We build and service control cabinets, and we need an octal 8-pin plug-in relay with two changeover contacts and a 230 V AC coil. It will serve new cabinets and also replace failed relays in sockets already wired.

1. Volume is 500,000 a year. The works cost should stay under EUR 3 each.
2. The body must fit within 36 x 42 mm, centred on the socket. It may stand at most 60 mm out from the socket face and weigh at most 90 g.
3. It plugs into the IEC 60067 octal socket: eight pins, 2.36 ±0.08 mm in diameter and 10 mm long, at 45 degrees on a 17.45 mm circle. The spigot is 8 mm in diameter and 14 to 15 mm long, keyed between pins 1 and 8.
4. Existing wiring fixes the pins: coil 2 and 7, commons 1 and 8, normally closed 4 and 5, normally open 3 and 6.
5. Each pole switches 10 A at 250 V AC, isolated from the other.
6. The coil runs on 50 Hz. It must pull in and hold without chatter from 184 to 253 V, and draw no more than 3 VA once closed.
7. Coil and contact circuits must withstand a 4 kV impulse between them, with at least 3 mm of air between bare parts. Plastics must be rated V-0.
8. The contact state must be readable from the front.
9. A fitter must be able to operate the contacts by finger, with at most 10 N. As delivered, they must not stay operated. A user who deliberately chooses to may enable that.
10. Ambient is -40 to +70 C. Plugged in, the relay must meet IP40 and leave no metal to touch.
11. The front takes our marker tags, which need four openings of 1.5 x 2 mm at 3.15 mm pitch.
12. It is replaced whole, without tools.

## Design

**What the socket and the supply ask for**

The socket fixes the rear of the relay. Neighbouring pins stand 6.68 mm apart, and pins 2 and 7 belong to the coil while their neighbours carry contacts. The 3 mm of air must therefore already hold at the plug.

There are two hard load cases. At 184 V with a warm coil, the magnet must start the armature across its full gap. At 253 V the iron must not saturate. On AC the pull also drops to zero 100 times a second unless something bridges the gaps.

**Contacts next to the plug**

The coil could lie along the plug axis, with armature and contacts at the front. That fits into 60 mm, but the contacts would sit more than 20 mm further from the pins, and six 10 A conductors, not two, would have to pass the coil. I turn the coil across the relay instead. The contacts then sit 4.5 mm in front of an insulating contact plate, and short copper links join them to the pins.

One hinged armature carries both moving contacts. It rocks 2.6 degrees on the edge of a bent yoke. The body comes to 32.5 x 36.4 mm.

**Keeping an AC magnet quiet**

A rectifier and a DC coil would stop the chatter, but they add four diodes and their joints. Under the EUR 3 aim, a stamped copper shading ring wins. It encloses about four fifths of the split pole and delays the flux there.

With 18,500 turns, the peak flux at 253 V is at most 253 / (4.44 x 50 x 18,500) = 62 µWb. The narrowest iron is the armature between its hinge notches: 17.6 x 2 = 35.2 mm², so at most 1.75 T. The winding's resistance lowers this; I estimate 1.35 T at 253 V. Yoke and armature in 3 mm sheet would add about 11 g to a relay that already weighs about 92 g, where 90 g is allowed, so they stay at 2 mm.

The winding is 0.055 mm wire, about 7,270 ohm. Yoke and armature are DC01, the core is cold-heading steel, and all three are annealed. Copper under their nickel forms a small residual gap against sticking.

**Force at the contacts**

Each blade is beryllium copper, 5.2 x 0.3 mm, free over 15.2 mm, which gives about 1.3 N/mm. The armature travels a further 0.29 mm at the contact after the normally open side touches, so that side gets 0.38 N. The return spring pulls with 3.2 N at 3 mm, or 9.6 N mm. Shared by two contacts at 24 mm, this gives 0.2 N on each normally closed side.

Closed, the magnet must hold 2 x 0.38 x 24 + 9.6 = 28 N mm. I estimate over 40 N mm at 184 V. The open gap is 0.8 mm in both positions. It is set by bending the brackets, which costs less than holding every moulding and stamping tighter.

**Parting contacts from iron**

The blades are moulded into a plastic clamp, so no joint leads from them to the rivets. Below the clamp lies a carrier with an apron and a skirt round the armature's rear corners and sides. Barriers on the contact plate stand between the poles. The current reaches each blade through a flexible 0.75 mm² lead and never crosses the hinge.

**Showing and testing the state**

A lamp would show coil voltage, not contact position. I use a flag that the carrier drives directly. It is a long lever standing on the contact plate, driven about 13 mm from its pivot and read 35 mm from it. The tip moves about 2 mm, enough for a 1.8 mm window.

The test button acts 7.6 mm above the hinge. It needs 9.6 / 7.6 = 1.3 N to start the armature and 28 / 7.6 = 3.7 N to seat it. A rigid button would have to stop exactly where the armature does. A sprung plunger in the stem takes the remaining 1.1 mm of the 1.7 mm stroke instead. A pip on the cover stops the button from turning. Once the user cuts it off, a quarter turn latches the button.

**Processes for half a million a year**

- **Mouldings:** injection moulded, all V-0. PBT-GF30 serves for the base, contact plate, carrier, clamp and top plate, PA6 for the button, plunger and flag, and PA6-GF30 for the thin-walled bobbin. The cover is clear PC so that the flag can be seen. They need draft, and the flag's forks and the bobbin's flanges need slides.
- **Flat metal:** blanked from strip, with rounded corners. All four contact brackets are the same piece.
- **Core and contact rivets:** cold headed. The contacts are fine silver.
- **Pins:** brass tube of 2.38 mm, which lies within the socket's tolerance. Wires go down the bore and are soldered at the tip.

Staking and snaps replace screws wherever they can. One M2.5 screw remains, and its wave washer keeps it tight as the plastic creeps. Screw, washer and two semi-tubular rivets are bought.

**Building it from the plug upwards**

1. Press the terminals into the bobbin, wind and tape it. Stake the shading ring on the core, then rivet the core through the bobbin into the yoke. Pole and hinge edge lie on one flat anvil.
2. Rivet the contacts into blades and brackets, then rivet armature, carrier and blade clamp together.
3. Stake the brackets into the contact plate, solder on the links, and add the flag and the magnet with its armature. Hook the return spring on last.
4. Bead and flare the pins in the base and thread the leads. Lower the works, so that the pointed links find the pins' funnels. Stake and solder.
5. Set the contact gaps.
6. Fit top plate, button, spring and plunger to the cover, hot stake the plate's studs and the button's stem, snap the cover on, and test.

**Check against the brief**

1. Cost: not costed, so the EUR 3 isn't shown; parts and assembly have to be priced before release. The shading ring, common brackets, staking and single screw serve it.
2. Size: met, also with the latch enabled and set. The button's lever then reaches 13.6 + 7.2 = 20.8 mm from the axis, where 21 mm is allowed; a 10.7 mm lever, for which the front has room, would reach 24.3 mm. The body is 32.5 x 36.4 mm and stands 51.8 + 2.4 = 54.2 mm out from the socket, measured over the button. Mass: missed, at an estimated 92 g against 90 g. The magnet's iron takes 29.6 g, the winding 22.6 g, other metal 8.9 g, plastics 29.1 g, leads and solder about 2 g. At least 3 g must come off; which walls can be thinned has to be worked out, and the model doesn't have it yet.
3. Plug: met by the 2.38 mm pins. The spigot is drawn at 14 mm, which is the shortest allowed, so moulding tolerance can take it under. It must grow to about 14.5 mm, and the model doesn't have that yet.
4. Pin assignment: met, with the coil on 2 and 7, commons on 1 and 8, normally closed on 4 and 5, normally open on 3 and 6.
5. 10 A per pole: to be tested. The 0.2 N on the normally closed side is the weak spot, and there is no arc chute, only the 0.8 mm gap. The poles share no conductor and are 3.28 mm apart at the pin collars; how well they are isolated is also to be tested.
6. Coil: to be tested. I estimate 18 N mm against 9.6 at pull-in, warm at 184 V, and about 8 mA closed, or 1.8 VA. The small unshaded part of the pole runs nearest to saturation.
7. Insulation: 3 mm of air is met between bare parts, with 3.28 mm between pin collars. The flexible leads pass closer to the coil terminals and rely on their silicone, so the 4 kV impulse is to be tested. V-0 is met by material in every moulding; the coil's tape is to be tested.
8. State: met, read straight on; from below, part of the resting flag shows. The flag fills about 1.4 of the window's 1.8 mm when pulled in. At rest it clears the window by only 0.1 mm, plus about 0.28 mm because the closed contacts let the armature bend the blades by 0.15 mm; the play in its forks takes back about half of that.
9. Finger test: an estimated 7.3 N at full stroke, to be tested. Latching is barred as delivered: met.
10. Temperature and IP40: to be tested, as the snapped cover has no gasket. No metal can be touched when plugged in: met.
11. Marker tags: met, with four openings of 1.5 x 2 mm at 3.15 mm pitch.
12. Replacement: met; it pulls out by hand.

design.py (build123d, millimetres) builds the pieces and their assembly, and ends with product, the parts list, where each made piece names the folder of its shop programs. Its other words: bodies: what moves as one, the first standing still; joins: how the copies of a body hold; joints: a tree, each at 0 in the pose drawn; stops: copies that meet at the end of a range; couples: gears, screws, belts and cables; followers: pushed along until they touch; springs: their two ends; order: each copy with the way it comes from, and how far; show: about six seconds of the product at work; set: formed after fitting; flexes: a piece that bends as the hinge; in_place: wound, tied or threaded where it sits; yearly: how many are made in a year; spec: the ratings, loads, sizes and flows of such a product; tools: tool points with their payload; harnesses: wires and cables with their ends, holds and runs, cut to length. Part 1 of 2:

FILE: design.py
"""Octal 8-pin plug-in relay: two changeover contacts for 10 A at 250 V, coil for 230 V AC.

It lies on its back wall: label face at y = 0, pins toward +y, contacts toward +z.
Heights count from the relay's axis; those of the armature and what it carries, from the hinge edge.
"""
from math import atan2, cos, degrees, dist, pi, radians, sin, sqrt, tan

from build123d import *


DRAFT = 0.5
SLOPE = tan(radians(DRAFT))
PLAY = 0.1  # of what fits into a moulding
STUD_D, STUD_LAP, STUD_HEAD_H = 1.8, 0.6, 0.8  # hot-staked studs
SIDES = (1, -1)

# Cover and top plate
WIDTH, HEIGHT, LENGTH, WALL = 32.5, 36.4, 50, 1.2
BEVEL, SKIRT_BEVEL, SKIRT_Y = 1.6, 0.9, 35.5
ROOF_Y, INNER_BEVEL = 1.5, 1.9
CATCH_Y, CATCH_L, CATCH_W, CATCH_H = 46.3, 3.2, 7.7, 0.65
PIP_AT, ROOF_RIB_AT, RIM_NOTCH_Z = (9, 16.1), (14.3, 10.7), -8.5
RECESS = [(2.4, 18.5), (0.6, 10.6, 2.6), (12, 10.6, 3), (17, 11.9), (17, 18.5)]
PLATE_X, PLATE_Z, PLATE_PLAY = 14.8, 16.7, 0.15  # inside the cover's rim
PLATE_STUDS = [(-7, 0), (7, -6)]
FLAG_X, FLAG_W, WINDOW_Z, WINDOW_H, WINDOW_BEVEL = -7.4, 7.6, 13.3, 1.8, 0.6
LENS_AT, LENS, LENS_WINDOW = (-5.6, -12.5), 2.5, 4
TAG_SLOTS_AT, TAG_PITCH = (8.05, -12), 3.15

# Base with the octal plug (IEC 60067 octal, relay 8 pin)
BASE_W, BASE_H, BASE_WALL = 29.8, 33.7, 1.5
SEAM_Y, FLOOR_Y, SEAT_Y = 40.3, 48.2, 51.8
RING_D, RIB = 29.3, 1
PIN_CIRCLE, PIN_L = 17.45, 10
PIN_D, PIN_BORE = 2.38, 1.68  # 3/32 in tube, within the standard's 2.36 +-0.08
COLLAR_D, COLLAR_H = 3.4, 0.6
FLARE_D, FLARE_H, FLARE_SEAT = 3.3, 0.3, 0.35
SPIGOT_D, SPIGOT_L, KEY_W, KEY_H, GATE_D = 8, 14, 2.2, 1.2, 1.2
PINS = [(PIN_CIRCLE / 2 * sin(radians(22.5 + 45 * i)), -PIN_CIRCLE / 2 * cos(radians(22.5 + 45 * i))) for i in range(8)]
DECK_Y, DECK_LOW = 37.3, -12.6  # face and lower edge of the contact plate
BARRIER_AT, LUG_X = (4.6, 9.9), 9.6
DECK_STUDS, DECK_STUD_W, DECK_STUD_L = [(13.4, -2), (-13.4, -2)], 1.2, 3  # the staking punch passes the coil
NOTCH_W, NOTCH_Z = 2.6, -5.5

# Magnet
CORE_Y, CORE_D, POLE_Z = 23.5, 7, 6
POLE_D, POLE_H, SLOT_Y, SLOT_W, SLOT_H = 9, 2.4, 1.7, 1.6, 1.5
TAIL_D, TAIL_HEAD = 4, 5.6
SHADE_T, SHADE_WALL = 1.2, 2
YOKE_T, YOKE_W, YOKE_R, YOKE_Z, YOKE_HALF = 2, 21, 1.5, -16.3, 14.7
HORN_X, HORN_H = 9, 1.3
FOOT_Y, FOOT_W, FOOT_H, SCREW_H, SCREW_D = 7, 11.4, 18.2, 9, 2.5
DOWEL_AT, DOWEL_D, DOWEL_H = (2.6, 15), 2, 1
SCREW_L, WASHER_D, WASHER_T = 5, 6, 0.5
TAB_W, TAB_L, TAB_H, NECK_W, SPRING_ARM = 3, 3.5, 8.2, 2.2, 3
SPRING_D, SPRING_WIRE = 4.8, 0.5
COIL_W, FLANGE, UPPER_RIM, LOWER_RIM = 22.4, 23.4, 0.85, 1.8
TAPE, TUBE_W, TUBE_R, FLANGE_RISE = 0.2, 9, 1.5, 0.25
TERMINAL_X, TERMINAL_D, TERMINAL_IN, TERMINAL_OUT = 9, 1.1, 3.1, 3.6
GROOVE_H, END_D = 0.5, 0.3  # for the winding's ends
LEG_H = POLE_Z - YOKE_Z
BOBBIN_H = LEG_H - YOKE_T - POLE_H
HINGE_Y = CORE_Y - YOKE_HALF
SCREW_Y = CORE_Y + YOKE_HALF - YOKE_T + SCREW_L
BEND_K = 0.38
BEND_L = pi / 2 * (YOKE_R + BEND_K * YOKE_T)  # strip that a bend of the yoke takes
TAB_ROOT = TAB_H - YOKE_T / 2 - YOKE_R

# Armature, blades and contacts
SWING = 2.6  # 0.8 of contact gap and 0.29 of overtravel (0.38 N), both set by bending the brackets
ARMATURE_X, ARMATURE_BACK, ARMATURE_T, BLADE_T = 11, -1.6, 2, 0.3
APRON_T, BLADE_Z, GRIP, CLAMP_Z = 0.8, 3.6, 5.2, 5.7
APRON_Z = ARMATURE_T + APRON_T
BLADE_X, BLADE_W, CONTACT_ARM, GAP = 9, 5.2, 24, 0.8
CARRIER_X, APRON_BACK, APRON_FRONT, SKIRT, SKIRT_H = 12, -2.5, 19.2, 0.8, 2.2
CLAMP_W, CLAMP_L, CLAMP_Y = 25.6, 8.6, 4.5
BLADE_ROOT = CLAMP_Y + CLAMP_L / 2
RIVET_X, RIVET_Y, RIVET_HOLE, RIVET_SEAT = 4.5, 4.8, 2.1, 3.8
RIVETS = [(s * RIVET_X, RIVET_Y) for s in SIDES]
TAG_Y, TAG_W, TAG_HOLE = -3.7, 3.6, 1.3  # solder tag of a blade
WAIST_W = 4.4  # keys a blade in the clamp
EAR_Y, EAR_D, EAR_X, FORK_PLAY = 16.7, 1.4, 14.2, 0.1
EAR_Z = ARMATURE_T + APRON_T / 2
CONTACT_D, FIXED_H, MOVING_H, DOME_R = 4, 0.6, 0.7, 8  # contact rivets
SHANK_D, UPSET_D, UPSET_H = 2, 3, 0.4
BRACKET_T, TANG_W, TANG_Y, FORK_Y = 0.8, 4.2, 43.3, 40.7
LINK_D, LINK_R, LINK_Y, LINK_POINT = 1.5, 1.6, 45.2, 0.4

# Flag and test button
FLAG_Z, FLAG_T, FLAG_PIVOT_Y, FLAG_TIP_Y, FACE_H = 15.4, 1, 38.5, 3.1, 1.6
BAR_Y, ARCH_Y, ARCH_X, CHEEK_X, CHEEK_Z = 21.8, 28.2, 6.5, 13.3, 5
BUTTON_AT, BUTTON_Y, LEVER_T, LEVER_L, LEVER_W, HUB_D = (4.5, 13.6), -2.4, 2.2, 7.2, 3.1, 3.9
STEM_D, STEM_END, SLEEVE_D, SLEEVE_END = 3.1, 7.7, 5.3, 6.5
BARB_R, BARB_W, SLIT_Y, SLIT_W = 2.05, 1.2, 1.9, 0.9
STROKE = round(ROOF_Y - BUTTON_Y - LEVER_T, 1)  # until the lever lies on the roof: 0.25 free, 0.35 rocks the armature, the plunger takes the rest
CREST, LATCHED = 1.6, 1.35  # stroke over the latch's crest, and in its notch
BUFFER_D, BUFFER_WIRE, BUFFER_Y = 1.8, 0.35, -0.1  # spring in the stem
PLUNGER_D, PLUNGER_Y, NOSE_D, NOSE_Y, LIP_Y, LIP_STOCK = 1.85, 6, 1.2, 8.9, 7, 0.15
POST_Y, POST_W, POST_T, POST_Z = 0.7, 3.2, 1.5, 8.9

NO_Z = POLE_Z + BLADE_Z + CONTACT_ARM * sin(radians(SWING)) - GAP - MOVING_H - FIXED_H - BRACKET_T / 2
NC_Z = NO_Z + BRACKET_T + 2 * (FIXED_H + MOVING_H) + BLADE_T + GAP
CONTACT_Y = HINGE_Y + CONTACT_ARM
NC_LINK = ((BLADE_X, NC_Z), PINS[3])  # normally closed: pins 4 and 5
NO_LINK = ((BLADE_X, NO_Z), PINS[2])  # normally open: pins 3 and 6
HOOK = (SPRING_D - SPRING_WIRE) / 2 - sqrt((SPRING_D / 2 - SPRING_WIRE) ** 2 - (NECK_W / 2) ** 2)  # a hook's reach beyond its neck
SPRING_Z = YOKE_Z + TAB_H - YOKE_T / 2 - HOOK
SPRING_L = round(POLE_Z + ARMATURE_T - SPRING_ARM * sin(radians(SWING)) + HOOK - SPRING_Z, 1)
BUFFER_L = PLUNGER_Y - BUFFER_Y

AXIS = Pos(0, 0, HEIGHT / 2)
MAGNET = AXIS * Pos(0, CORE_Y, YOKE_Z)
COIL = MAGNET * Pos(0, 0, YOKE_T)
HINGE = AXIS * Pos(0, HINGE_Y, POLE_Z) * Rot(SWING, 0, 0)
FLAG = AXIS * Pos(0, FLAG_PIVOT_Y, FLAG_Z)
BUTTON = Pos(BUTTON_AT[0], 0, BUTTON_AT[1])
UP = (Align.CENTER, Align.CENTER, Align.MIN)


def symmetric(half):
    """Points on the +x side, followed by their mirror images."""
    return half + [(-x, *rest) for x, *rest in reversed(half)]


# Outlines of the stampings; the armature has a V neck that centres the spring's hook, and notches for the yoke's horns
ARMATURE = symmetric([(2.2, -SPRING_ARM - 2, 0.5), (2.2, -SPRING_ARM - 0.9, 0.5), (NECK_W / 2 - 0.2, -SPRING_ARM, 0.3),
                      (2.9, ARMATURE_BACK, 0.5), (ARMATURE_X, ARMATURE_BACK, 0.8), (ARMATURE_X, 0, 0.5), (HORN_X - 0.2, 0, 0.2),
                      (HORN_X - 0.2, YOKE_T + 0.25, 0.2), (ARMATURE_X, YOKE_T + 0.25, 0.8), (ARMATURE_X, 8, 2), (2.2, 19.4, 2)])
BLADE = symmetric([(TAG_W / 2, TAG_Y - 1.25, 0.5), (TAG_W / 2, -2.4, 0.5), (BLADE_W / 2, -0.4, 0.5), (BLADE_W / 2, 2.8, 0.5),
                   (WAIST_W / 2, 3.4, 0.5), (WAIST_W / 2, 6.2, 0.5), (BLADE_W / 2, 6.8, 0.5), (BLADE_W / 2, CONTACT_ARM + 2.6, 1.5)])
BRACKET = symmetric([(BLADE_W / 2, -2.8, 1.5), (BLADE_W / 2, DECK_Y - CONTACT_Y, 0.2), (TANG_W / 2, DECK_Y - CONTACT_Y),
                     (TANG_W / 2, TANG_Y - CONTACT_Y, 0.5), ((LINK_D + PLAY) / 2, TANG_Y - CONTACT_Y, 0.4),
                     ((LINK_D + PLAY) / 2, FORK_Y - CONTACT_Y, 0.4)])  # the tang ends in a fork for the link
ARMATURE_HOLES = [(x, y, RIVET_HOLE) for x, y in RIVETS]
BLADE_HOLES = [(0, CONTACT_ARM, SHANK_D), (0, TAG_Y, TAG_HOLE)]
BRACKET_HOLES = [(0, 0, SHANK_D)]
NECK = BEND_L + SPRING_ARM - YOKE_R
TAB = symmetric([(TAB_W / 2, 0), (TAB_W / 2, NECK - 0.8), (NECK_W / 2, NECK), (TAB_W / 2, NECK + 0.8), (TAB_W / 2, BEND_L + TAB_L)])  # from its root

# Half sections of fixed contact, core and pin, without the ends that are riveted
FIXED_HEAD = [(CONTACT_D / 2, 0), (CONTACT_D / 2, FIXED_H, 0.3), (0, FIXED_H)]
CORE = [(TAIL_D / 2, 0), (CORE_D / 2, 0, 0.2), (CORE_D / 2, BOBBIN_H), (POLE_D / 2, BOBBIN_H),
        (POLE_D / 2, BOBBIN_H + POLE_H, 0.2), (0, BOBBIN_H + POLE_H)]
PIN_OUTSIDE = [(PIN_D / 2, 0), (COLLAR_D / 2, 0), (COLLAR_D / 2, COLLAR_H, 0.3), (PIN_D / 2, COLLAR_H),
               (PIN_D / 2, SEAT_Y + PIN_L - LENGTH, 0.25), (PIN_BORE / 2, SEAT_Y + PIN_L - LENGTH)]


def across(y):
    """The plane square to the relay's axis at y; it looks toward the label."""
    return Plane.XZ.offset(-y)


def outline(corners, plane=Plane.XY):
    """A face from corners (x, y) or (x, y, radius)."""
    with BuildSketch() as face:
        Polygon(*[c[:2] for c in corners], align=None)
        for x, y, radius in [c for c in corners if len(c) == 3]:
            fillet(face.vertices().sort_by_distance((x, y, 0))[0], radius)
    return plane * face.sketch


def turned(corners):
    """A round piece from its half section (r, z)."""
    with BuildPart() as piece:
        revolve(outline(corners, Plane.XZ), Axis.Z)
    return piece.part


def blanked(corners, thickness, holes=()):
    """A flat stamping with holes (x, y, diameter)."""
    with BuildPart() as piece:
        with BuildSketch():
            add(outline(corners))
            for x, y, d in holes:
                with Locations((x, y)):
                    Circle(d / 2, mode=Mode.SUBTRACT)
        extrude(amount=thickness)
    return piece.part


def stud(section, grip, staked):
    """Along z through a wall as thick as the grip: as moulded, or with its end melted down to a head."""
    with BuildPart() as piece:
        head = offset(section, STUD_LAP, mode=Mode.PRIVATE)
        extrude(section, grip if staked else grip + STUD_HEAD_H * head.area / section.area)
        if staked:
            extrude(Pos(0, 0, grip) * head, STUD_HEAD_H)
    return piece.part


def deck_stud(grow=0):
    with BuildSketch() as section:
        SlotOverall(DECK_STUD_L + grow, DECK_STUD_W + grow, rotation=90)
    return section.sketch


def cover_section(y, inset, bevel):
    inset += (LENGTH - y) * SLOPE
    with BuildSketch(across(y)) as face:
        Rectangle(WIDTH - 2 * inset, HEIGHT - 2 * inset)
        chamfer(face.vertices(), bevel)
    return face.sketch


def plate_outline(play):
    x, z = PLATE_X - play, PLATE_Z - play
    return outline([(1 - x, z), (-x, z - 1), (-x, 1 - z), (1 - x, -z), (x - 1, -z), (x, 1 - z), (x, 10.3 - play),
                    (12.1, 9.6 - play, 4), (-0.7 - play, 9.6 - play, 3.7), (0.95 - play, z)], across(ROOF_Y))


def sleeve_bore():
    bore, end = STEM_D / 2 + PLAY, SLEEVE_END + CREST
    return BUTTON * Rot(-90, 0, 0) * turned([(0, ROOF_Y), (bore + 0.15, ROOF_Y), (bore, ROOF_Y + 0.15), (bore, end), (0, end)])


def sleeve():
    """Guide of the button. Its end is a cam for the two barbs: a deep seat, a steep ramp that turns the lever back,
    and a notch a quarter turn on, which holds the latched button with about 20 N mm"""
    half, crest, notch = BARB_W / 2 + PLAY, SLEEVE_END + CREST, SLEEVE_END + LATCHED
    seat = outline([(half + 0.05, crest), (-2 * half, crest), (-half, SLEEVE_END), (half, SLEEVE_END)])
    detent = outline(symmetric([(half, notch), (half + crest - notch, crest)]), Plane.ZY)
    with BuildPart() as guide:
        with BuildSketch(across(ROOF_Y + WALL)):
            Circle(SLEEVE_D / 2)
        extrude(amount=ROOF_Y + WALL - crest, taper=DRAFT)
        for angle in (0, 180):
            extrude(Rot(0, angle, 0) * seat, SLEEVE_D, mode=Mode.SUBTRACT)
        extrude(detent, SLEEVE_D, both=True, mode=Mode.SUBTRACT)
    return BUTTON * guide.part


def make_cover():
    with BuildPart() as cover:
        loft([cover_section(y, 0, BEVEL) for y in (0, SKIRT_Y)])
        chamfer(cover.edges().group_by(Axis.Y)[0], 0.2)
        loft([cover_section(y, 0, SKIRT_BEVEL) for y in (SKIRT_Y, LENGTH)])
        loft([cover_section(y, WALL, INNER_BEVEL) for y in (ROOF_Y + WALL, SEAM_Y - PLAY)], mode=Mode.SUBTRACT)
        fillet(cover.edges(Select.LAST).group_by(Axis.Y)[0], 0.3)
        # the inner bevels end in shoulders, over the contact plate and the base's rim, that push the relay into its socket
        for shoulder, half in ((DECK_Y, Keep.TOP), (SEAM_Y, Keep.BOTTOM)):
            skirt = loft([cover_section(y, WALL, 0.3) for y in (shoulder - PLAY, LENGTH)], mode=Mode.PRIVATE)
            split(skirt, Plane.XY, half, mode=Mode.SUBTRACT)
        extrude(plate_outline(0), amount=ROOF_Y, mode=Mode.SUBTRACT)
        extrude(outline(RECESS, across(ROOF_Y)), amount=ROOF_Y, mode=Mode.SUBTRACT)
        with Locations((PLATE_X + 1, 0, RIM_NOTCH_Z)):  # notch in the rim, beside the tag slots
            Box(2, 2, 9.4, mode=Mode.SUBTRACT)
        with BuildSketch(across(ROOF_Y)), Locations(LENS_AT):
            Rectangle(LENS, LENS)
        extrude(amount=ROOF_Y - 0.2)
        with BuildSketch(across(ROOF_Y)), Locations(PIP_AT):  # lock-out pip: cut off, it lets the button turn and latch
            Rectangle(3.4, WALL)
        extrude(amount=3)
        with BuildSketch(across(ROOF_Y + WALL)), Locations(symmetric([ROOF_RIB_AT])):  # ribs; their ends keep the armature on its hinge in a knock
            Rectangle(2.2, WALL)
        extrude(amount=-7.3, taper=DRAFT)
        add(sleeve())
        add(sleeve_bore(), mode=Mode.SUBTRACT)
        with BuildSketch(across(ROOF_Y + WALL)), Locations(PLATE_STUDS):
            Circle(STUD_D / 2 + PLAY)
        extrude(amount=WALL, mode=Mode.SUBTRACT)
        with Locations((0, CATCH_Y - CATCH_L / 2, 0)):  # snap windows
            Box(WIDTH, CATCH_L, CATCH_W, mode=Mode.SUBTRACT)
    return cover.part


def make_top_plate(staked=True):
    with BuildPart() as plate:
        extrude(plate_outline(PLATE_PLAY), amount=ROOF_Y)
        with BuildSketch(across(ROOF_Y)), Locations((FLAG_X, WINDOW_Z)):
            Rectangle(FLAG_W - 2 * WINDOW_BEVEL, WINDOW_H)
        extrude(amount=ROOF_Y, mode=Mode.SUBTRACT)
        chamfer(plate.edges(Select.LAST).group_by(Axis.Y)[0], WINDOW_BEVEL)
        with BuildSketch(across(ROOF_Y)):
            with Locations(LENS_AT):
                Rectangle(LENS_WINDOW, LENS_WINDOW)
            with Locations(TAG_SLOTS_AT), GridLocations(TAG_PITCH, 0, 4, 1):
                Rectangle(1.5, 2)
        extrude(amount=ROOF_Y, mode=Mode.SUBTRACT)
        with BuildSketch(mode=Mode.PRIVATE) as section:
            Circle(STUD_D / 2)
        with Locations([Pos(x, ROOF_Y, z) * Rot(-90, 0, 0) for x, z in PLATE_STUDS]):
            add(stud(section.sketch, WALL, staked))
    return plate.part


def stem_hollow(staked):
    """The bore for spring and plunger, its mouth hot staked into a lip, and the slit that parts the stem into two legs"""
    floor, bore, lip, end = (BUFFER_D + PLAY) / 2, (PLUNGER_D + 0.15) / 2, NOSE_D / 2 + PLAY, STEM_END + LIP_STOCK
    mouth = [(bore, LIP_Y), (lip, LIP_Y), (lip, LIP_Y + 0.4)] if staked else []
    with BuildPart() as hollow:
        revolve(outline([(0, BUFFER_Y), (floor, BUFFER_Y), *mouth, (bore, end), (0, end)]), Axis.Y)
        extrude(outline(symmetric([(SLIT_W / 2, SLIT_Y, 0.3), (SLIT_W / 2 + 0.06, end)]), Plane.ZY), STEM_D / 2 + 0.5, both=True)
    return hollow.part


def make_test_button(staked=True):
    """About its stem; y as in the relay."""
    stem, half, under = STEM_D / 2, LEVER_W / 2, BUTTON_Y + LEVER_T
    with BuildPart() as barbs:  # they keep the button in and ride on the sleeve's cam
        revolve(outline([(0, SLEEVE_END), (BARB_R, SLEEVE_END), (BARB_R, SLEEVE_END + 0.3), (stem, STEM_END), (0, STEM_END)]), Axis.Y)
        Box(BARB_W, 2 * STEM_END, SLEEVE_D, mode=Mode.INTERSECT)
    with BuildPart() as button:
        extrude(outline([(0, -half), (LEVER_L - 1.4, -half, 0.4), (LEVER_L, 0, 0.3), (LEVER_L - 1.4, half, 0.4), (0, half)],
                        across(under)), amount=LEVER_T - 0.2)
        with BuildSketch(across(under)):
            Circle(HUB_D / 2)
        extrude(amount=LEVER_T)
        fillet(button.edges().group_by(Axis.Y)[0], 0.15)
        with BuildSketch(across(BUTTON_Y)):  # cross recess and arrow groove
            Rectangle(2.7, 0.8)
            Rectangle(0.8, 2.7)
            Polygon((2.2, -0.65), (LEVER_L - 1.7, -0.65), (LEVER_L - 1.1, 0), (LEVER_L - 1.7, 0.65), (2.2, 0.65), (2.7, 0), align=None)
        extrude(amount=-1.2, mode=Mode.SUBTRACT)
        with BuildSketch(across(under)):
            Circle(stem)
        extrude(amount=under - STEM_END - (0 if staked else LIP_STOCK))
        fillet(button.edges().sort_by_distance((stem, under, 0)).filter_by(GeomType.CIRCLE)[0], 0.25)
        add(barbs.part)
        add(stem_hollow(staked), mode=Mode.SUBTRACT)
    return button.part


def make_button_plunger():
    """It bears on the clamp's post, and gives way once the armature is home"""
    collar, tip = LIP_Y - PLUNGER_Y, NOSE_Y - PLUNGER_Y
    return turned([(0, 0), (PLUNGER_D / 2, 0, 0.15), (PLUNGER_D / 2, collar), (NOSE_D / 2, collar), (NOSE_D / 2, tip, 0.4), (0, tip)])


def make_base(staked=True):
    tip, lug_y = SEAT_Y + SPIGOT_L, CATCH_Y - PLAY
    with BuildPart() as base:
        with BuildSketch(across(lug_y)) as parting:
            chamfer(Rectangle(BASE_W, BASE_H).vertices(), 0.3)
        extrude(amount=lug_y - SEAM_Y, taper=DRAFT)
        extrude(parting.sketch, amount=lug_y - LENGTH, taper=DRAFT)
        lugs = symmetric([(BASE_W / 2 - 0.1, lug_y - 2.9), (BASE_W / 2 + CATCH_H, lug_y - 0.6), (BASE_W / 2 + CATCH_H, lug_y)])
        extrude(outline(lugs), amount=CATCH_W / 2 - 0.2, both=True)
        with BuildSketch(across(SEAM_Y)):  # room for the links
            RectangleRounded(BASE_W - 2 * BASE_WALL, BASE_H - 2 * BASE_WALL, 0.8)
        extrude(amount=SEAM_Y - FLOOR_Y, taper=DRAFT, mode=Mode.SUBTRACT)
        fillet(base.edges(Select.LAST).group_by(Axis.Y)[-1], 0.5)
        with BuildSketch(across(FLOOR_Y)), Locations(DECK_STUDS):
            add(deck_stud(0.6))
        extrude(amount=FLOOR_Y - SEAM_Y, taper=DRAFT)
        with Locations(across(SEAM_Y)), Locations(DECK_STUDS):
            add(stud(deck_stud(), SEAM_Y - DECK_Y, staked))
        with BuildSketch(across(LENGTH)):  # ring that sits on the socket, and ribs between the pins
            Circle(RING_D / 2)
            Circle(RING_D / 2 - RIB, mode=Mode.SUBTRACT)
            with PolarLocations(0, 4, angular_range=180):
                Rectangle(RING_D - RIB, RIB)
        extrude(amount=LENGTH - SEAT_Y)
        fillet(base.faces().sort_by(Axis.Y)[-1].outer_wire().edges(), 0.3)
        with BuildSketch(across(FLOOR_Y)), PolarLocations(0, 4, angular_range=180):  # creepage ribs inside
            Rectangle(PIN_CIRCLE + 4, RIB)
        extrude(amount=1.2)
        with BuildSketch(across(LENGTH)):  # spigot, keyed between pins 1 and 8
            Circle(SPIGOT_D / 2)
        extrude(amount=LENGTH - tip, taper=DRAFT)
        fillet(base.edges().group_by(Axis.Y)[-1], 0.6)
        with BuildSketch(across(LENGTH)):
            RectangleRounded(KEY_W, SPIGOT_D / 2 + KEY_H, 0.8, align=(Align.CENTER, Align.MAX))
        extrude(amount=LENGTH - tip + 1, taper=DRAFT)
        with BuildSketch(across(FLOOR_Y - 1.2)):
            Circle(SPIGOT_D / 2 - BASE_WALL)
        extrude(amount=FLOOR_Y - tip + 1, taper=DRAFT, mode=Mode.SUBTRACT)
        revolve(outline([(GATE_D / 2, tip), (1.9, tip), (1.2, tip - 0.6, 0.8), (GATE_D / 2, tip - 0.6)]), Axis.Y, mode=Mode.SUBTRACT)  # dimple round the gate
        with Locations(across(FLOOR_Y)), Locations(PINS):
            CounterSinkHole((PIN_D + PLAY) / 2, PIN_D / 2 + FLARE_SEAT, LENGTH - FLOOR_Y, 90)
    return base.part


def make_pin():
    """A tube; z = 0 where its collar sits on the base. The flare is a funnel for the wire."""
    root, mouth, flare = FLOOR_Y - LENGTH + FLARE_SEAT, FLOOR_Y - LENGTH - FLARE_H, (FLARE_D - PIN_D) / 2
    return turned([(PIN_BORE / 2, root), (FLARE_D / 2 - 0.2, mouth), (FLARE_D / 2, root - flare), (PIN_D / 2, root), *PIN_OUTSIDE])


def make_contact_plate():
    x, z = BASE_W / 2 - 0.05, BASE_H / 2 - 0.05
    with BuildPart() as plate:
        extrude(outline(symmetric([(x, DECK_LOW, 2.5), (x, z, 0.5)]), across(SEAM_Y)), amount=SEAM_Y - DECK_Y)
        with BuildSketch(across(DECK_Y)), Locations(symmetric([BARRIER_AT])):  # arc barriers
            Rectangle(1.7, 9.8)
        extrude(amount=6, taper=3)
        with BuildSketch(across(DECK_Y)), Locations(symmetric([(LUG_X, z - 0.4)])):  # lugs before the flag's legs
            Rectangle(1.9, 0.8)
        extrude(amount=3.6, taper=DRAFT)
        floor, low, high = FLAG_PIVOT_Y + FLAG_T / 2 + 0.05, FLAG_Z - (FLAG_T + FORK_PLAY) / 2, FLAG_Z + (FLAG_T + FORK_PLAY) / 2
        for s in SIDES:  # flared seats of the flag's feet
            seat = outline([(DECK_Y, low - 0.2), (floor, low), (floor, high), (DECK_Y, high)], Plane.YZ.offset(s * BLADE_X))
            extrude(seat, amount=1.65, both=True, mode=Mode.SUBTRACT)
        with BuildSketch(across(DECK_Y)), Locations((0, YOKE_Z)):  # seat of the yoke's foot
            Rectangle(FOOT_W + 2 * PLAY, FOOT_H + 2 * PLAY, align=(Align.CENTER, Align.MIN))
        extrude(amount=DECK_Y - CORE_Y - YOKE_HALF, mode=Mode.SUBTRACT)
        with BuildSketch(across(SEAM_Y)), Locations((0, YOKE_Z + SCREW_H)):  # pad under the washer
            Circle(WASHER_D / 2 + 0.3)
        extrude(amount=SEAM_Y - SCREW_Y + WASHER_T)
        with BuildSketch(across(SCREW_Y)):
            with Locations([(s * BLADE_X, z) for s in SIDES for z in (NO_Z, NC_Z)]):
                Rectangle(TANG_W + PLAY, BRACKET_T + 0.08)
            with Locations(DECK_STUDS):
                add(deck_stud(PLAY))
            with Locations((0, YOKE_Z)), Locations(symmetric([DOWEL_AT])):
                Circle(DOWEL_D / 2 + 0.02)
            with Locations((0, YOKE_Z + SCREW_H)):
                Circle(SCREW_D / 2 + 0.2)
        extrude(amount=SCREW_Y - DECK_Y, mode=Mode.SUBTRACT)
        with BuildSketch(across(DECK_Y)), Locations(symmetric([(TERMINAL_X, DECK_LOW)])):  # notches for the coil leads
            RectangleRounded(NOTCH_W, 2 * (NOTCH_Z - DECK_LOW), 0.5)
        extrude(amount=DECK_Y - SEAM_Y, mode=Mode.SUBTRACT)
    return plate.part


def make_contact_bracket():
    x, y = TANG_W / 2, SEAM_Y - CONTACT_Y
    with BuildPart() as bracket:
        add(blanked(BRACKET, BRACKET_T, BRACKET_HOLES))
        for s in SIDES:  # the tang's edges are sheared down into lugs behind the plate
            extrude(outline([(s * x, y), (s * (x + 0.5), y), (s * (x + 0.5), y + 0.8), (s * x, y + 0.8)]), BRACKET_T, (0, 0, 1))
            with Locations((s * x, y + 0.8)):
                Box(0.4, TANG_Y - SEAM_Y, BRACKET_T, align=(Align.CENTER, Align.MIN, Align.MIN), mode=Mode.SUBTRACT)
    return bracket.part


def make_blade():
    return blanked(BLADE, BLADE_T, BLADE_HOLES)


def make_armature():
    return blanked(ARMATURE, ARMATURE_T, ARMATURE_HOLES)


def make_fixed_contact():
    """A rivet, upset behind its bracket."""
    end = -BRACKET_T - UPSET_H
    return turned([(0, end), (UPSET_D / 2, end, 0.3), (UPSET_D / 2, -BRACKET_T), (SHANK_D / 2, -BRACKET_T), (SHANK_D / 2, 0), *FIXED_HEAD])


def make_moving_contact():
    """A rivet whose shank is coined into a second dome behind the blade."""
    crown = BLADE_T / 2 + MOVING_H
    with BuildPart() as contact:
        with Locations((0, 0, BLADE_T / 2)):
            Cylinder(CONTACT_D / 2, 2 * MOVING_H, align=UP)
        with Locations((0, 0, crown - DOME_R)):
            Sphere(DOME_R, mode=Mode.INTERSECT)
        Cylinder(SHANK_D / 2, BLADE_T / 2, align=UP)
        mirror(about=Plane.XY)
    return contact.part


def link_path(start, pin):
    """Corners of a cranked wire that runs from a bracket's fork down through a pin; the pin is on x = 0."""
    return [(dist(start, pin), FORK_Y), (dist(start, pin), LINK_Y), (0, LINK_Y), (0, SEAT_Y + PIN_L - 0.2)]


def cranked(link):
    with BuildPart() as wire:
        with BuildLine() as path:
            FilletPolyline(*link_path(*link), radius=LINK_R)
        with BuildSketch(Plane(path.line @ 0, z_dir=path.line % 0)):
            Circle(LINK_D / 2)
        sweep()
        chamfer(wire.faces().filter_by(GeomType.PLANE).edges(), LINK_POINT)
    return wire.part


def link_places(start, pin):
    return [AXIS * Pos(s * pin[0], 0, pin[1]) * Rot(0, -degrees(atan2(start[1] - pin[1], s * (start[0] - pin[0]))), 0) for s in SIDES]


def make_nc_link():
    return cranked(NC_LINK)


def make_no_link():
    return cranked(NO_LINK)


def make_coil_terminal():
    """Pressed into the bobbin up to z = 0, where its knurl bites"""
    with BuildPart() as terminal:
        with Locations((0, 0, -TERMINAL_IN)):
            Cylinder(TERMINAL_D / 2, TERMINAL_IN + TERMINAL_OUT, align=UP)
        fillet(terminal.edges().filter_by(GeomType.CIRCLE), 0.2)
    return terminal.part


def make_yoke():
    """About the core's axis, underside on z = 0."""
    inner, tip, top = YOKE_HALF - YOKE_T, -YOKE_HALF - YOKE_R - TAB_L, TAB_H + YOKE_T / 2
    with BuildPart() as yoke:
        extrude(outline([(-YOKE_HALF, LEG_H + HORN_H), (-YOKE_HALF, 0, YOKE_R + YOKE_T), (FOOT_Y, 0), (FOOT_Y, YOKE_T),
                         (-inner, YOKE_T, YOKE_R), (-inner, LEG_H + HORN_H)], Plane.YZ), amount=YOKE_W / 2, both=True)
        extrude(outline([(FOOT_Y, 0), (YOKE_HALF, 0, YOKE_R + YOKE_T), (YOKE_HALF, FOOT_H), (inner, FOOT_H),
                         (inner, YOKE_T, YOKE_R), (FOOT_Y, YOKE_T)], Plane.YZ), amount=FOOT_W / 2, both=True)
        with Locations((0, -inner - YOKE_T / 2, LEG_H)):  # hinge edge between two horns
            Box(2 * HORN_X, YOKE_T, HORN_H, align=UP, mode=Mode.SUBTRACT)
        extrude(Pos(0, 0, TAB_ROOT) * outline(TAB, across(-inner)), YOKE_T, mode=Mode.SUBTRACT)  # lanced tab, notched for the spring's hook
        extrude(outline([(-inner, TAB_ROOT - 1), (-inner, top, YOKE_R + YOKE_T), (tip, top), (tip, top - YOKE_T),
                         (-YOKE_HALF, top - YOKE_T, YOKE_R), (-YOKE_HALF, TAB_ROOT - 1)], Plane.YZ), amount=TAB_W / 2, both=True)
        for notch in (TAB[1:4], TAB[6:9]):
            extrude(Pos(0, tip + TAB_L + BEND_L, top) * Rot(0, 0, 180) * outline(notch), YOKE_T, (0, 0, -1), mode=Mode.SUBTRACT)
        with Locations(Rot(180, 0, 0)):
            CounterSinkHole(TAIL_D / 2, TAIL_HEAD / 2, YOKE_T, 90)
        with Locations(across(YOKE_HALF)), Locations((0, SCREW_H)):  # tapped
            Hole(SCREW_D / 2, YOKE_T)
        for y, mode in ((YOKE_HALF, Mode.ADD), (inner, Mode.SUBTRACT)):  # half-sheared dowels place the magnet on the contact plate
            with BuildSketch(across(y)), Locations(symmetric([DOWEL_AT])):
                Circle(DOWEL_D / 2)
            extrude(amount=-DOWEL_H, mode=mode)
    return yoke.part


def make_core():
    with BuildPart() as core:
        add(turned([(0, -YOKE_T), (TAIL_HEAD / 2, -YOKE_T), (TAIL_D / 2, (TAIL_HEAD - TAIL_D) / 2 - YOKE_T), *CORE]))
        with Locations((0, SLOT_Y, BOBBIN_H + POLE_H - SLOT_H)):
            Box(POLE_D, SLOT_W, SLOT_H, align=UP, mode=Mode.SUBTRACT)
            with Locations(symmetric([(2.2, -SLOT_W / 2, SHADE_T)])):  # the slot's edge is staked over the ring
                Box(1.2, 0.4, SLOT_H - SHADE_T, align=(Align.CENTER, Align.MIN, Align.MIN))
                with Locations((0, -0.5)):
                    Box(1.2, 0.4, SLOT_H, align=UP, mode=Mode.SUBTRACT)
    return core.part


def make_shading_ring():
    """A copper D round four fifths of the pole: at 184 V the pull stays over 40 N mm, against 28 from blades and spring."""
    with BuildPart() as ring:
        for radius, flat, mode in ((POLE_D / 2 + SHADE_WALL, SLOT_Y + SLOT_W / 2 - 0.07, Mode.ADD),
                                   (POLE_D / 2 + 0.07, SLOT_Y - SLOT_W / 2 + 0.07, Mode.SUBTRACT)):
            with BuildSketch():
                Circle(radius)
                with Locations((0, flat)):
                    Rectangle(2 * radius, 2 * radius, align=(Align.CENTER, Align.MIN), mode=Mode.SUBTRACT)
            extrude(amount=SHADE_T, mode=mode)
    return ring.part


def coil_section(width, z):
    """The bobbin's square tube, wound up to this width."""
    with BuildSketch(Plane.XY.offset(z)) as face:
        RectangleRounded(width, width, TUBE_R + (width - TUBE_W) / 2)
    return face.sketch


def bobbin_pockets():
    """Grooves that take the winding's ends out under its layers, and the holes of the terminals"""
    x, rim = TUBE_W / 2, FLANGE / 2
    with BuildPart() as pockets:
        extrude(outline([(x + 0.1, 1), (x + 1.1, 1), (x + 1.2, 7), (TERMINAL_X + 1, rim - 2.5), (TERMINAL_X + 1.1, rim), (x, rim)],
                        Plane.XY.offset(LOWER_RIM - GROOVE_H)), GROOVE_H + FLANGE_RISE)
        with Locations(across(rim)), Locations((TERMINAL_X, 0)):
            Cylinder((TERMINAL_D - 0.01) / 2, TERMINAL_IN, align=UP)
        mirror(about=Plane.YZ)
    return pockets.part


def make_bobbin():
    with BuildPart() as bobbin:
        with BuildSketch(Plane.XY.offset(LOWER_RIM)) as square:
            RectangleRounded(FLANGE, FLANGE, TUBE_R)
        extrude(amount=-LOWER_RIM)
        chamfer(bobbin.edges().group_by(Axis.Z)[0], 0.25)
        with Locations(symmetric([(TERMINAL_X, FLANGE / 2)])):  # terminal blocks; behind the yoke's edge they bar turning
            Box(3, FLANGE / 2 - FOOT_Y - PLAY, 3, align=(Align.CENTER, Align.MAX, Align.CENTER))
        extrude(coil_section(TUBE_W, 0), amount=BOBBIN_H)
        extrude(coil_section(FLANGE, BOBBIN_H), amount=-UPPER_RIM)
        loft([square.sketch, coil_section(TUBE_W, LOWER_RIM + FLANGE_RISE)])  # draft of the flanges
        loft([coil_section(FLANGE, BOBBIN_H - UPPER_RIM), coil_section(TUBE_W, BOBBIN_H - UPPER_RIM - FLANGE_RISE)])
        mouth, waist = CORE_D / 2 + 0.14, CORE_D / 2 + 0.05
        add(turned([(0, 0), (mouth, 0), (waist, BOBBIN_H / 2), (mouth, BOBBIN_H), (0, BOBBIN_H)]), mode=Mode.SUBTRACT)
        add(bobbin_pockets(), mode=Mode.SUBTRACT)
    return bobbin.part


def wound(outer, inner):
    z = LOWER_RIM + FLANGE_RISE
    with BuildPart() as layers:
        extrude(coil_section(outer, z), amount=BOBBIN_H - UPPER_RIM - FLANGE_RISE - z)
        extrude(coil_section(inner, z), amount=BOBBIN_H, mode=Mode.SUBTRACT)
    return layers.part


def make_winding():
    """18,500 turns of 0.055: 7,270 ohm. Warm and at 184 V it pulls with 18 N mm against the spring's 9.6,
    across the 0.76 of air gap at which the armature rests once the closed contacts have bent the blades 0.15."""
    z, y = LOWER_RIM - GROOVE_H + END_D / 2, FLANGE / 2 + END_D
    start, finish = [(TUBE_W / 2 + 0.5, 2), (TUBE_W / 2 + 0.8, 7.5), (TERMINAL_X, y)], [(-TERMINAL_X + 0.8, 9), (-TERMINAL_X, y)]
    with BuildPart() as winding:
        add(wound(COIL_W - 2 * TAPE, TUBE_W))
        for end in (start, finish):  # each end lies in its groove, and is wrapped round its terminal and dip soldered
            with BuildSketch(Plane.XY.offset(z)):
                for a, b in zip(end, end[1:]):
                    SlotCenterPoint((Vector(a) + Vector(b)) / 2, b, END_D)
            extrude(amount=END_D / 2, both=True)
            with Locations((*end[0], z), (*end[-1], z - 0.8)):
                Cylinder(END_D / 2 - 0.02, 0.8, align=UP)
            with BuildSketch(across(FLANGE / 2)), Locations((end[-1][0], 0)):
                Circle(TERMINAL_D / 2 + 0.2)
                Circle(TERMINAL_D / 2, mode=Mode.SUBTRACT)
            extrude(amount=-1.2)
    return winding.part


def make_coil_wrap():
    return wound(COIL_W, COIL_W - 2 * TAPE)


def coil_spring(d, wire, length):
    with BuildPart() as spring:
        Cylinder(d / 2, length, align=UP)
        Hole(d / 2 - wire)
    return spring.part


def make_return_spring():
    """Open wound, so without initial tension, and hooked in the necks of tab and tail; its 3.2 N give 0.2 N on each closed contact."""
    return coil_spring(SPRING_D, SPRING_WIRE, SPRING_L)


def make_button_spring():
    """It presses the plunger with 1.9 N at rest, 5.6 N latched and 7.3 N pushed home; 3.7 N seat the armature"""
    return coil_spring(BUFFER_D, BUFFER_WIRE, BUFFER_L)


def make_carrier():
    x, inner, bed = CARRIER_X, CARRIER_X - SKIRT, CLAMP_W / 2 + PLAY
    with BuildPart() as carrier:
        with BuildSketch(Plane.XY.offset(ARMATURE_T)):
            add(outline(symmetric([(3, ARMATURE_BACK), (3, APRON_BACK), (x, APRON_BACK), (x, APRON_FRONT, 0.5)])))
            with Locations((0, CLAMP_Y)):
                Rectangle(2 * bed + SKIRT, CLAMP_L)
            with Locations(RIVETS):
                Circle(RIVET_HOLE / 2, mode=Mode.SUBTRACT)
        extrude(amount=APRON_T)
        for s in SIDES:  # spurs at the clamp's corners
            y = CLAMP_Y + s * CLAMP_L / 2
            extrude(outline([(bed, y), (EAR_X, y), (EAR_X, y - s * 0.8), (bed, y - s * 2)], Plane.XY.offset(ARMATURE_T)), BLADE_Z - ARMATURE_T, (0, 0, 1))
        # an unbroken skirt parts armature and horn from blade and solder tag
        extrude(outline([(4.5, APRON_BACK), (x, APRON_BACK), (x, 12.5), (inner, 12.5), (inner, APRON_BACK + SKIRT), (4.5, APRON_BACK + SKIRT)],
                        Plane.XY.offset(ARMATURE_T)), -SKIRT_H)
        with Locations((RIVET_X, BLADE_ROOT + PLAY, APRON_Z)):  # rib between the poles
            Box(RIB, APRON_FRONT - BLADE_ROOT - PLAY, 2, align=(Align.CENTER, Align.MIN, Align.MIN))
        with Locations((EAR_X - 2.2, EAR_Y, EAR_Z)):  # ear that drives the flag
            Cylinder(EAR_D / 2, 4.4, rotation=(0, 90, 0))
        mirror(about=Plane.YZ)
    return carrier.part


def blades():
    return [Pos(s * BLADE_X, 0, BLADE_Z) * make_blade() for s in SIDES]


def make_blade_clamp():
    """Moulded round both blades, so that no joint leads from them to the rivets: the way round it is over 4 long."""
    with BuildPart() as clamp:
        with BuildSketch(Plane.XY.offset(APRON_Z)), Locations((0, CLAMP_Y)):
            RectangleRounded(CLAMP_W, CLAMP_L, 0.5)
        extrude(amount=CLAMP_Z - APRON_Z)
        with BuildSketch(Plane.XY.offset(CLAMP_Z)), Locations((BUTTON_AT[0], POST_Y + POST_T / 2)):  # post for the test button
            Rectangle(POST_W, POST_T)
        extrude(amount=POST_Z - CLAMP_Z, taper=DRAFT)
        fillet(clamp.edges(Select.LAST).group_by(Axis.Z)[0], 0.3)
        with Locations((0, 0, CLAMP_Z)), Locations(RIVETS):
            CounterBoreHole(RIVET_HOLE / 2, RIVET_SEAT / 2, CLAMP_Z - GRIP)
        add(blades(), mode=Mode.SUBTRACT)
    return clamp.part


def fork():
    """The slot across the flag's cheeks in which the carrier's ears lie."""
    ear = (FLAG.inverse() * HINGE * Pos(0, EAR_Y, EAR_Z)).position
    mouth = (BAR_Y - FLAG_PIVOT_Y, ear.Z)
    with BuildPart() as slot:
        with BuildSketch(Plane.YZ):
            SlotCenterPoint(mouth, (ear.Y + 0.15, ear.Z), EAR_D + FORK_PLAY)
            with Locations(mouth):  # lead-in
                RegularPolygon(EAR_D + 0.3, 4)
        extrude(amount=WIDTH, both=True)
    return slot.part


def make_flag():
    """About the line on which its feet rock."""
    tip, bar, arch, sole = (y - FLAG_PIVOT_Y for y in (FLAG_TIP_Y, BAR_Y, ARCH_Y, DECK_Y - 0.2))
    with BuildPart() as flag:
        with BuildSketch():
            add(outline(symmetric([(CHEEK_X, bar), (CHEEK_X, arch), (CHEEK_X - 0.5, sole), (ARCH_X, sole), (ARCH_X, arch)])))
            with Locations((FLAG_X, (tip + bar) / 2)):
                Rectangle(FLAG_W, bar - tip)
        extrude(amount=FLAG_T / 2, both=True)
        with Locations((FLAG_X, tip, FLAG_T / 2)):  # face: above the window at rest, in it when pulled in
            Box(FLAG_W, FLAG_T, FACE_H, align=(Align.CENTER, Align.MIN, Align.MAX))
        with BuildSketch(*[Plane.YZ.offset(s * BLADE_X) for s in SIDES]):  # round feet
            SlotCenterPoint((sole, 0), (0, 0), FLAG_T)
        extrude(amount=1.5, both=True)
        with Locations(symmetric([(LUG_X, sole + 0.4, FLAG_T / 2)])):  # room under the plate's lugs
            Box(2.5, 4.2, 0.4, align=(Align.CENTER, Align.MAX, Align.CENTER), mode=Mode.SUBTRACT)
        with BuildSketch(Plane.XY.offset(-FLAG_T / 2)), Locations([(s * (CHEEK_X - FLAG_T / 2), (bar + arch) / 2) for s in SIDES]):
            Rectangle(FLAG_T, arch - bar)
        extrude(amount=CHEEK_Z - FLAG_Z + FLAG_T / 2, taper=DRAFT)
        add(fork(), mode=Mode.SUBTRACT)
    return flag.part


def make_rivet():
    """Semi-tubular rivet 2 x 6.5, as set."""
    end = -GRIP - 0.5
    return turned([(0, 0.6), (0.9, 0.6, 2), (1.8, 0.15), (1.8, 0), (1, 0), (1, -GRIP), (1.5, -GRIP), (1.5, end, 0.3), (0.7, end, 0.3),
                   (0.7, 0.1 - GRIP), (0, 0.4 - GRIP)])


def make_yoke_screw():
    """ISO 7045 M2.5 x 5."""
    with BuildPart() as screw:
        add(turned([(0, -SCREW_L), (SCREW_D / 2, -SCREW_L), (SCREW_D / 2, 0), (2.5, 0), (2.5, 2.1, 1.1), (0, 2.1)]))
        with Locations((0, 0, 2.1)), PolarLocations(0, 2, angular_range=180):
            Box(2.6, 0.6, 2.4, mode=Mode.SUBTRACT)
    return screw.part


def make_wave_washer():
    """DIN 137 M2.5, as tightened: it keeps the screw tight as the plate creeps."""
    with BuildPart() as washer:
        Cylinder(WASHER_D / 2, WASHER_T, align=UP)
        Hole(SCREW_D / 2 + 0.1)
    return washer.part

if __name__ == "__main__":
    pin, bracket, fixed_contact, blade = make_pin(), make_contact_bracket(), make_fixed_contact(), make_blade()
    assembly = Compound(children=[
        AXIS * make_base(),  # Base-1
        *[AXIS * Pos(x, LENGTH, z) * Rot(-90, 0, 0) * pin for x, z in PINS],  # Pin
        AXIS * make_contact_plate(),  # Contact plate-1
        *[AXIS * Pos(s * BLADE_X, CONTACT_Y, z - BRACKET_T / 2) * bracket for z in (NC_Z, NO_Z) for s in SIDES],  # Contact bracket
        *[AXIS * Pos(s * BLADE_X, CONTACT_Y, NC_Z - BRACKET_T / 2) * Rot(180, 0, 0) * fixed_contact for s in SIDES],  # Fixed contact
        *[AXIS * Pos(s * BLADE_X, CONTACT_Y, NO_Z + BRACKET_T / 2) * fixed_contact for s in SIDES],  # Fixed contact
        *[place * make_nc_link() for place in link_places(*NC_LINK)],  # NC link
        *[place * make_no_link() for place in link_places(*NO_LINK)],  # NO link
        *[COIL * Pos(s * TERMINAL_X, FLANGE / 2) * Rot(-90, 0, 0) * make_coil_terminal() for s in SIDES],  # Coil terminal
        MAGNET * make_yoke(),  # Yoke-1
        AXIS * Pos(0, SCREW_Y, YOKE_Z + SCREW_H) * Rot(-90, 0, 0) * make_yoke_screw(),  # Yoke screw-1
        AXIS * Pos(0, SCREW_Y, YOKE_Z + SCREW_H) * Rot(90, 0, 0) * make_wave_washer(),  # Wave washer-1
        COIL * make_core(),  # Core-1
        MAGNET * Pos(0, 0, LEG_H - SLOT_H) * make_shading_ring(),  # Shading ring-1
        COIL * make_bobbin(),  # Bobbin-1
        COIL * make_winding(),  # Winding-1
        COIL * make_coil_wrap(),  # Coil wrap-1
        HINGE * make_armature(),  # Armature-1
        HINGE * make_carrier(),  # Carrier-1
        *[HINGE * Pos(s * BLADE_X, 0, BLADE_Z) * blade for s in SIDES],  # Blade
        *[HINGE * Pos(s * BLADE_X, CONTACT_ARM, BLADE_Z + BLADE_T / 2) * make_moving_contact() for s in SIDES],  # Moving contact
        HINGE * make_blade_clamp(),  # Blade clamp-1
        *[HINGE * Pos(x, y, GRIP) * make_rivet() for x, y in RIVETS],  # Rivet
        AXIS * Pos(0, HINGE_Y - SPRING_ARM, SPRING_Z) * make_return_spring(),  # Return spring-1
        FLAG * make_flag(),  # Flag-1
        AXIS * make_cover(),  # Cover-1
        AXIS * make_top_plate(),  # Top plate-1
        AXIS * BUTTON * make_test_button(),  # Test button-1
        AXIS * BUTTON * Pos(0, BUFFER_Y) * Rot(-90, 0, 0) * make_button_spring(),  # Button spring-1
        AXIS * BUTTON * Pos(0, PLUNGER_Y) * Rot(-90, 0, 0) * make_button_plunger(),  # Button plunger-1
    ])


def spot(frame, x=0, y=0, z=0):
    return list((frame * Pos(x, y, z)).position)


def copies(name, count=2):
    return [f"{name}-{i + 1}" for i in range(count)]


def put(names, way, travel):
    return {"put": [names] if isinstance(names, str) else names, "from": way, "travel": travel}


def made(name, material, finish, **more):
    return {name: {"folder": name.lower().replace(" ", "_"), "material": material, "finish": finish, **more}}


def in_pin(number, out):
    """A lead's tinned end goes down its pin while the base is still open, and is soldered at the tip with the links."""
    x, z = PINS[number - 1]
    return {"on": f"Pin-{number}", "by": "solder", "at": spot(AXIS, x, FLOOR_Y - FLARE_H, z), "out": out, "after": f"Pin-{number}"}


def flexible_lead(side, blade, pin):
    """From the common pin under the contact plate's edge, and in a slack loop past the coil to the blade's tag."""
    loop = [(11.5, 6, 0), (13.3, 14, -6), (13.3, 28, -13), (11.8, 39, -14), (8.5, 45, -12.5)]
    return {"name": f"Flexible lead {pin}", "after": "@works",
            "ends": {"blade": {"on": blade, "by": "solder", "at": spot(HINGE, side * BLADE_X, TAG_Y, BLADE_Z), "out": BELOW},
                     "pin": in_pin(pin, [side * 0.6, -0.55, -0.55])},
            "runs": [["blade", 60, *[spot(AXIS, side * x, y, z) for x, y, z in loop], "pin"]],
            "wires": [[f"COM{pin}", "blade.1", "pin.1", "0.75 mm2 silicone white", 10]]}  # 180 C insulation, rated 15 A in a housing


def coil_lead(side, terminal, net, pin):
    """From the coil pin through the contact plate's notch to the tip of the bobbin's terminal."""
    return {"name": f"Coil lead {net}", "after": "@works",
            "ends": {"terminal": {"on": terminal, "by": "solder", "out": [0, 0.3, 1],
                                  "at": spot(COIL, side * TERMINAL_X, FLANGE / 2 + TERMINAL_OUT - 0.8, TERMINAL_D / 2)},
                     "pin": in_pin(pin, LABEL_END)},
            "runs": [["terminal", 15, "pin"]],
            "wires": [[net, "terminal.1", "pin.1", "AWG26 PTFE white", 0.0105]]}


ABOVE, BELOW, LABEL_END, PIN_END, ALONG_X = [0, 0, 1], [0, 0, -1], [0, -1, 0], [0, 1, 0], [1, 0, 0]
PALE = "#e4e0dc plastic"

product = {
    "name": "Octal 8-pin plug-in relay",
    "yearly": 500000,
    "pieces": {
        **made("Base", "PBT-GF30 V0", PALE, set=True),
        **made("Pin", "brass C260", "nickel", set=True),
        **made("Contact plate", "PBT-GF30 V0", PALE),
        **made("Contact bracket", "brass C260", "brass", set=True),
        **made("Fixed contact", "fine silver", "silver", set=True),
        **made("NC link", "copper ETP", "tin"),
        **made("NO link", "copper ETP", "tin"),
        **made("Coil terminal", "brass C260", "tin"),
        **made("Yoke", "steel DC01", "nickel"),
        "Yoke screw": {"bought": "ISO7045 M2.5x5"},
        "Wave washer": {"bought": "DIN137 M2.5"},
        **made("Core", "cold-heading steel C10C", "nickel", set=True),
        **made("Shading ring", "copper ETP", "copper"),
        **made("Bobbin", "PA6-GF30 V0", "#f28a45 plastic"),
        **made("Winding", "copper winding", "copper"),
        **made("Coil wrap", "insulation winding", "#f5873c plastic"),
        **made("Armature", "steel DC01", "nickel"),
        **made("Carrier", "PBT-GF30 V0", PALE),
        **made("Blade", "beryllium copper", "copper", flexible=True),  # mill-hardened strip
        **made("Moving contact", "fine silver", "silver", set=True),
        **made("Blade clamp", "PBT-GF30 V0", PALE),
        "Rivet": {"bought": "semi-tubular rivet 2 x 6.5, oval head, steel, grips 5.2", "material": "zinc steel", "finish": "zinc steel",
                  "grams": 0.168, "set": True},
        **made("Return spring", "stainless steel 304", "stainless steel"),
        **made("Flag", "PA6 V0", PALE),
        **made("Cover", "PC V0", "clear"),
        **made("Top plate", "PBT-GF30 V0", "#cfcdc9 plastic", set=True),
        **made("Test button", "PA6 V0", "#ff7f32 plastic", set=True),
        **made("Button plunger", "PA6 V0", "#ff7f32 plastic"),
        **made("Button spring", "stainless steel 304", "stainless steel"),
    },
    "bodies": {
        "frame": ["Base-1"],
        "armature": ["Armature-1", "Carrier-1", "Blade clamp-1", *copies("Blade"), *copies("Rivet")],
        **{f"tip {n}": [f"Moving contact-{n}"] for n in (1, 2)},
        "flag": ["Flag-1"],
        "button": ["Test button-1", "Button spring-1"],
        "plunger": ["Button plunger-1"],
    },
    "joins": [
        *[[pin, "Base-1", "stake"] for pin in copies("Pin", 8)],
        *[[bracket, "Contact plate-1", "stake"] for bracket in copies("Contact bracket", 4)],
        *[[*pair, "stake"] for pair in zip(copies("Fixed contact", 4), copies("Contact bracket", 4))],
        *[[*pair, "stake"] for pair in zip(copies("Moving contact"), copies("Blade"))],
        *[["Blade clamp-1", blade, "overmould"] for blade in copies("Blade")],
        *[[*pair, "solder"] for pair in zip(copies("NC link") + copies("NO link"), copies("Contact bracket", 4))],
        *[[link, f"Pin-{n}", "solder"] for link, n in zip(copies("NC link") + copies("NO link"), (4, 5, 3, 6))],
        *[[terminal, "Bobbin-1", "press"] for terminal in copies("Coil terminal")],
        *[["Winding-1", terminal, "solder"] for terminal in copies("Coil terminal")],
        *[[rivet, "Armature-1", "stake"] for rivet in copies("Rivet")],
        ["Base-1", "Contact plate-1", "stake"],
        ["Core-1", "Yoke-1", "stake"],
        ["Core-1", "Shading ring-1", "stake"],
        ["Winding-1", "Bobbin-1", "linked"],  # wound on
        ["Coil wrap-1", "Winding-1", "glue"],  # adhesive tape
        ["Top plate-1", "Cover-1", "stake"],
        ["Cover-1", "Base-1", "snap"],
        ["Test button-1", "Cover-1", "snap"],
    ],
    "joints": [
        {"name": "pull in", "type": "hinge", "on": "frame", "moves": "armature", "at": spot(HINGE), "axis": [-1, 0, 0], "range": [0, SWING]},
        {"name": "flag", "type": "hinge", "on": "frame", "moves": "flag", "at": spot(FLAG), "axis": ALONG_X, "range": [0, 3.4]},
        # with the pip cut off, the pushed button also turns a quarter turn and latches; as sold it only slides
        {"name": "test", "type": "slide", "on": "frame", "moves": "button", "at": spot(AXIS * BUTTON, y=(ROOF_Y + SLEEVE_END) / 2),
         "axis": PIN_END, "range": [0, STROKE]},
        {"name": "overtravel", "type": "slide", "on": "button", "moves": "plunger", "at": spot(AXIS * BUTTON, y=LIP_Y), "axis": LABEL_END,
         "range": [0, round(NOSE_Y - STEM_END, 1)]},
        *[{"name": f"blade {n}", "type": "hinge", "on": "armature", "moves": f"tip {n}", "flexes": f"Blade-{n}", "axis": ALONG_X,
           "at": spot(HINGE, s * BLADE_X, BLADE_ROOT, BLADE_Z + BLADE_T / 2), "range": [0, 1]} for n, s in enumerate(SIDES, 1)],
    ],
    "couples": [{"follows": "flag", "drive": "pull in", "ratio": EAR_Y / (FLAG_PIVOT_Y - HINGE_Y - EAR_Y), "between": ["Flag-1", "Carrier-1"]}],
    "followers": [
        # in service the coil pulls the armature in, and the button stays out
        {"joint": "pull in", "between": ["Blade clamp-1", "Button plunger-1"], "toward": -1},
        {"joint": "overtravel", "between": ["Button plunger-1", "Blade clamp-1"], "toward": -1},
        *[{"joint": f"blade {n}", "between": [f"Moving contact-{n}", f"Fixed contact-{n + 2}"], "toward": -1} for n in (1, 2)],
    ],
    "stops": [
        *[{"joint": "pull in", "at": 0, "between": [f"Moving contact-{n}", f"Fixed contact-{n}"]} for n in (1, 2)],
        # the copper under the nickel is the residual gap, 0.05 over the three joints: remanence holds 6 N mm against 28; a wider one would hum
        {"joint": "pull in", "at": SWING, "between": ["Armature-1", "Core-1"]},
        *[{"joint": "test", "at": end, "between": ["Test button-1", "Cover-1"]} for end in (0, STROKE)],
        {"joint": "overtravel", "at": 0, "between": ["Button plunger-1", "Test button-1"]},
    ],
    "springs": [{"copy": "Return spring-1", "from": ["frame", spot(AXIS, 0, HINGE_Y - SPRING_ARM, SPRING_Z)],
                 "to": ["armature", spot(AXIS, 0, HINGE_Y - SPRING_ARM, SPRING_Z + SPRING_L)]},
                {"copy": "Button spring-1", "from": ["button", spot(AXIS * BUTTON, y=BUFFER_Y)],
                 "to": ["plunger", spot(AXIS * BUTTON, y=PLUNGER_Y)]}],
    "harnesses": [*[flexible_lead(*lead) for lead in zip(SIDES, copies("Blade"), (1, 8))],
                  *[coil_lead(*lead) for lead in zip(SIDES, copies("Coil terminal"), ("A1", "A2"), (2, 7))]],
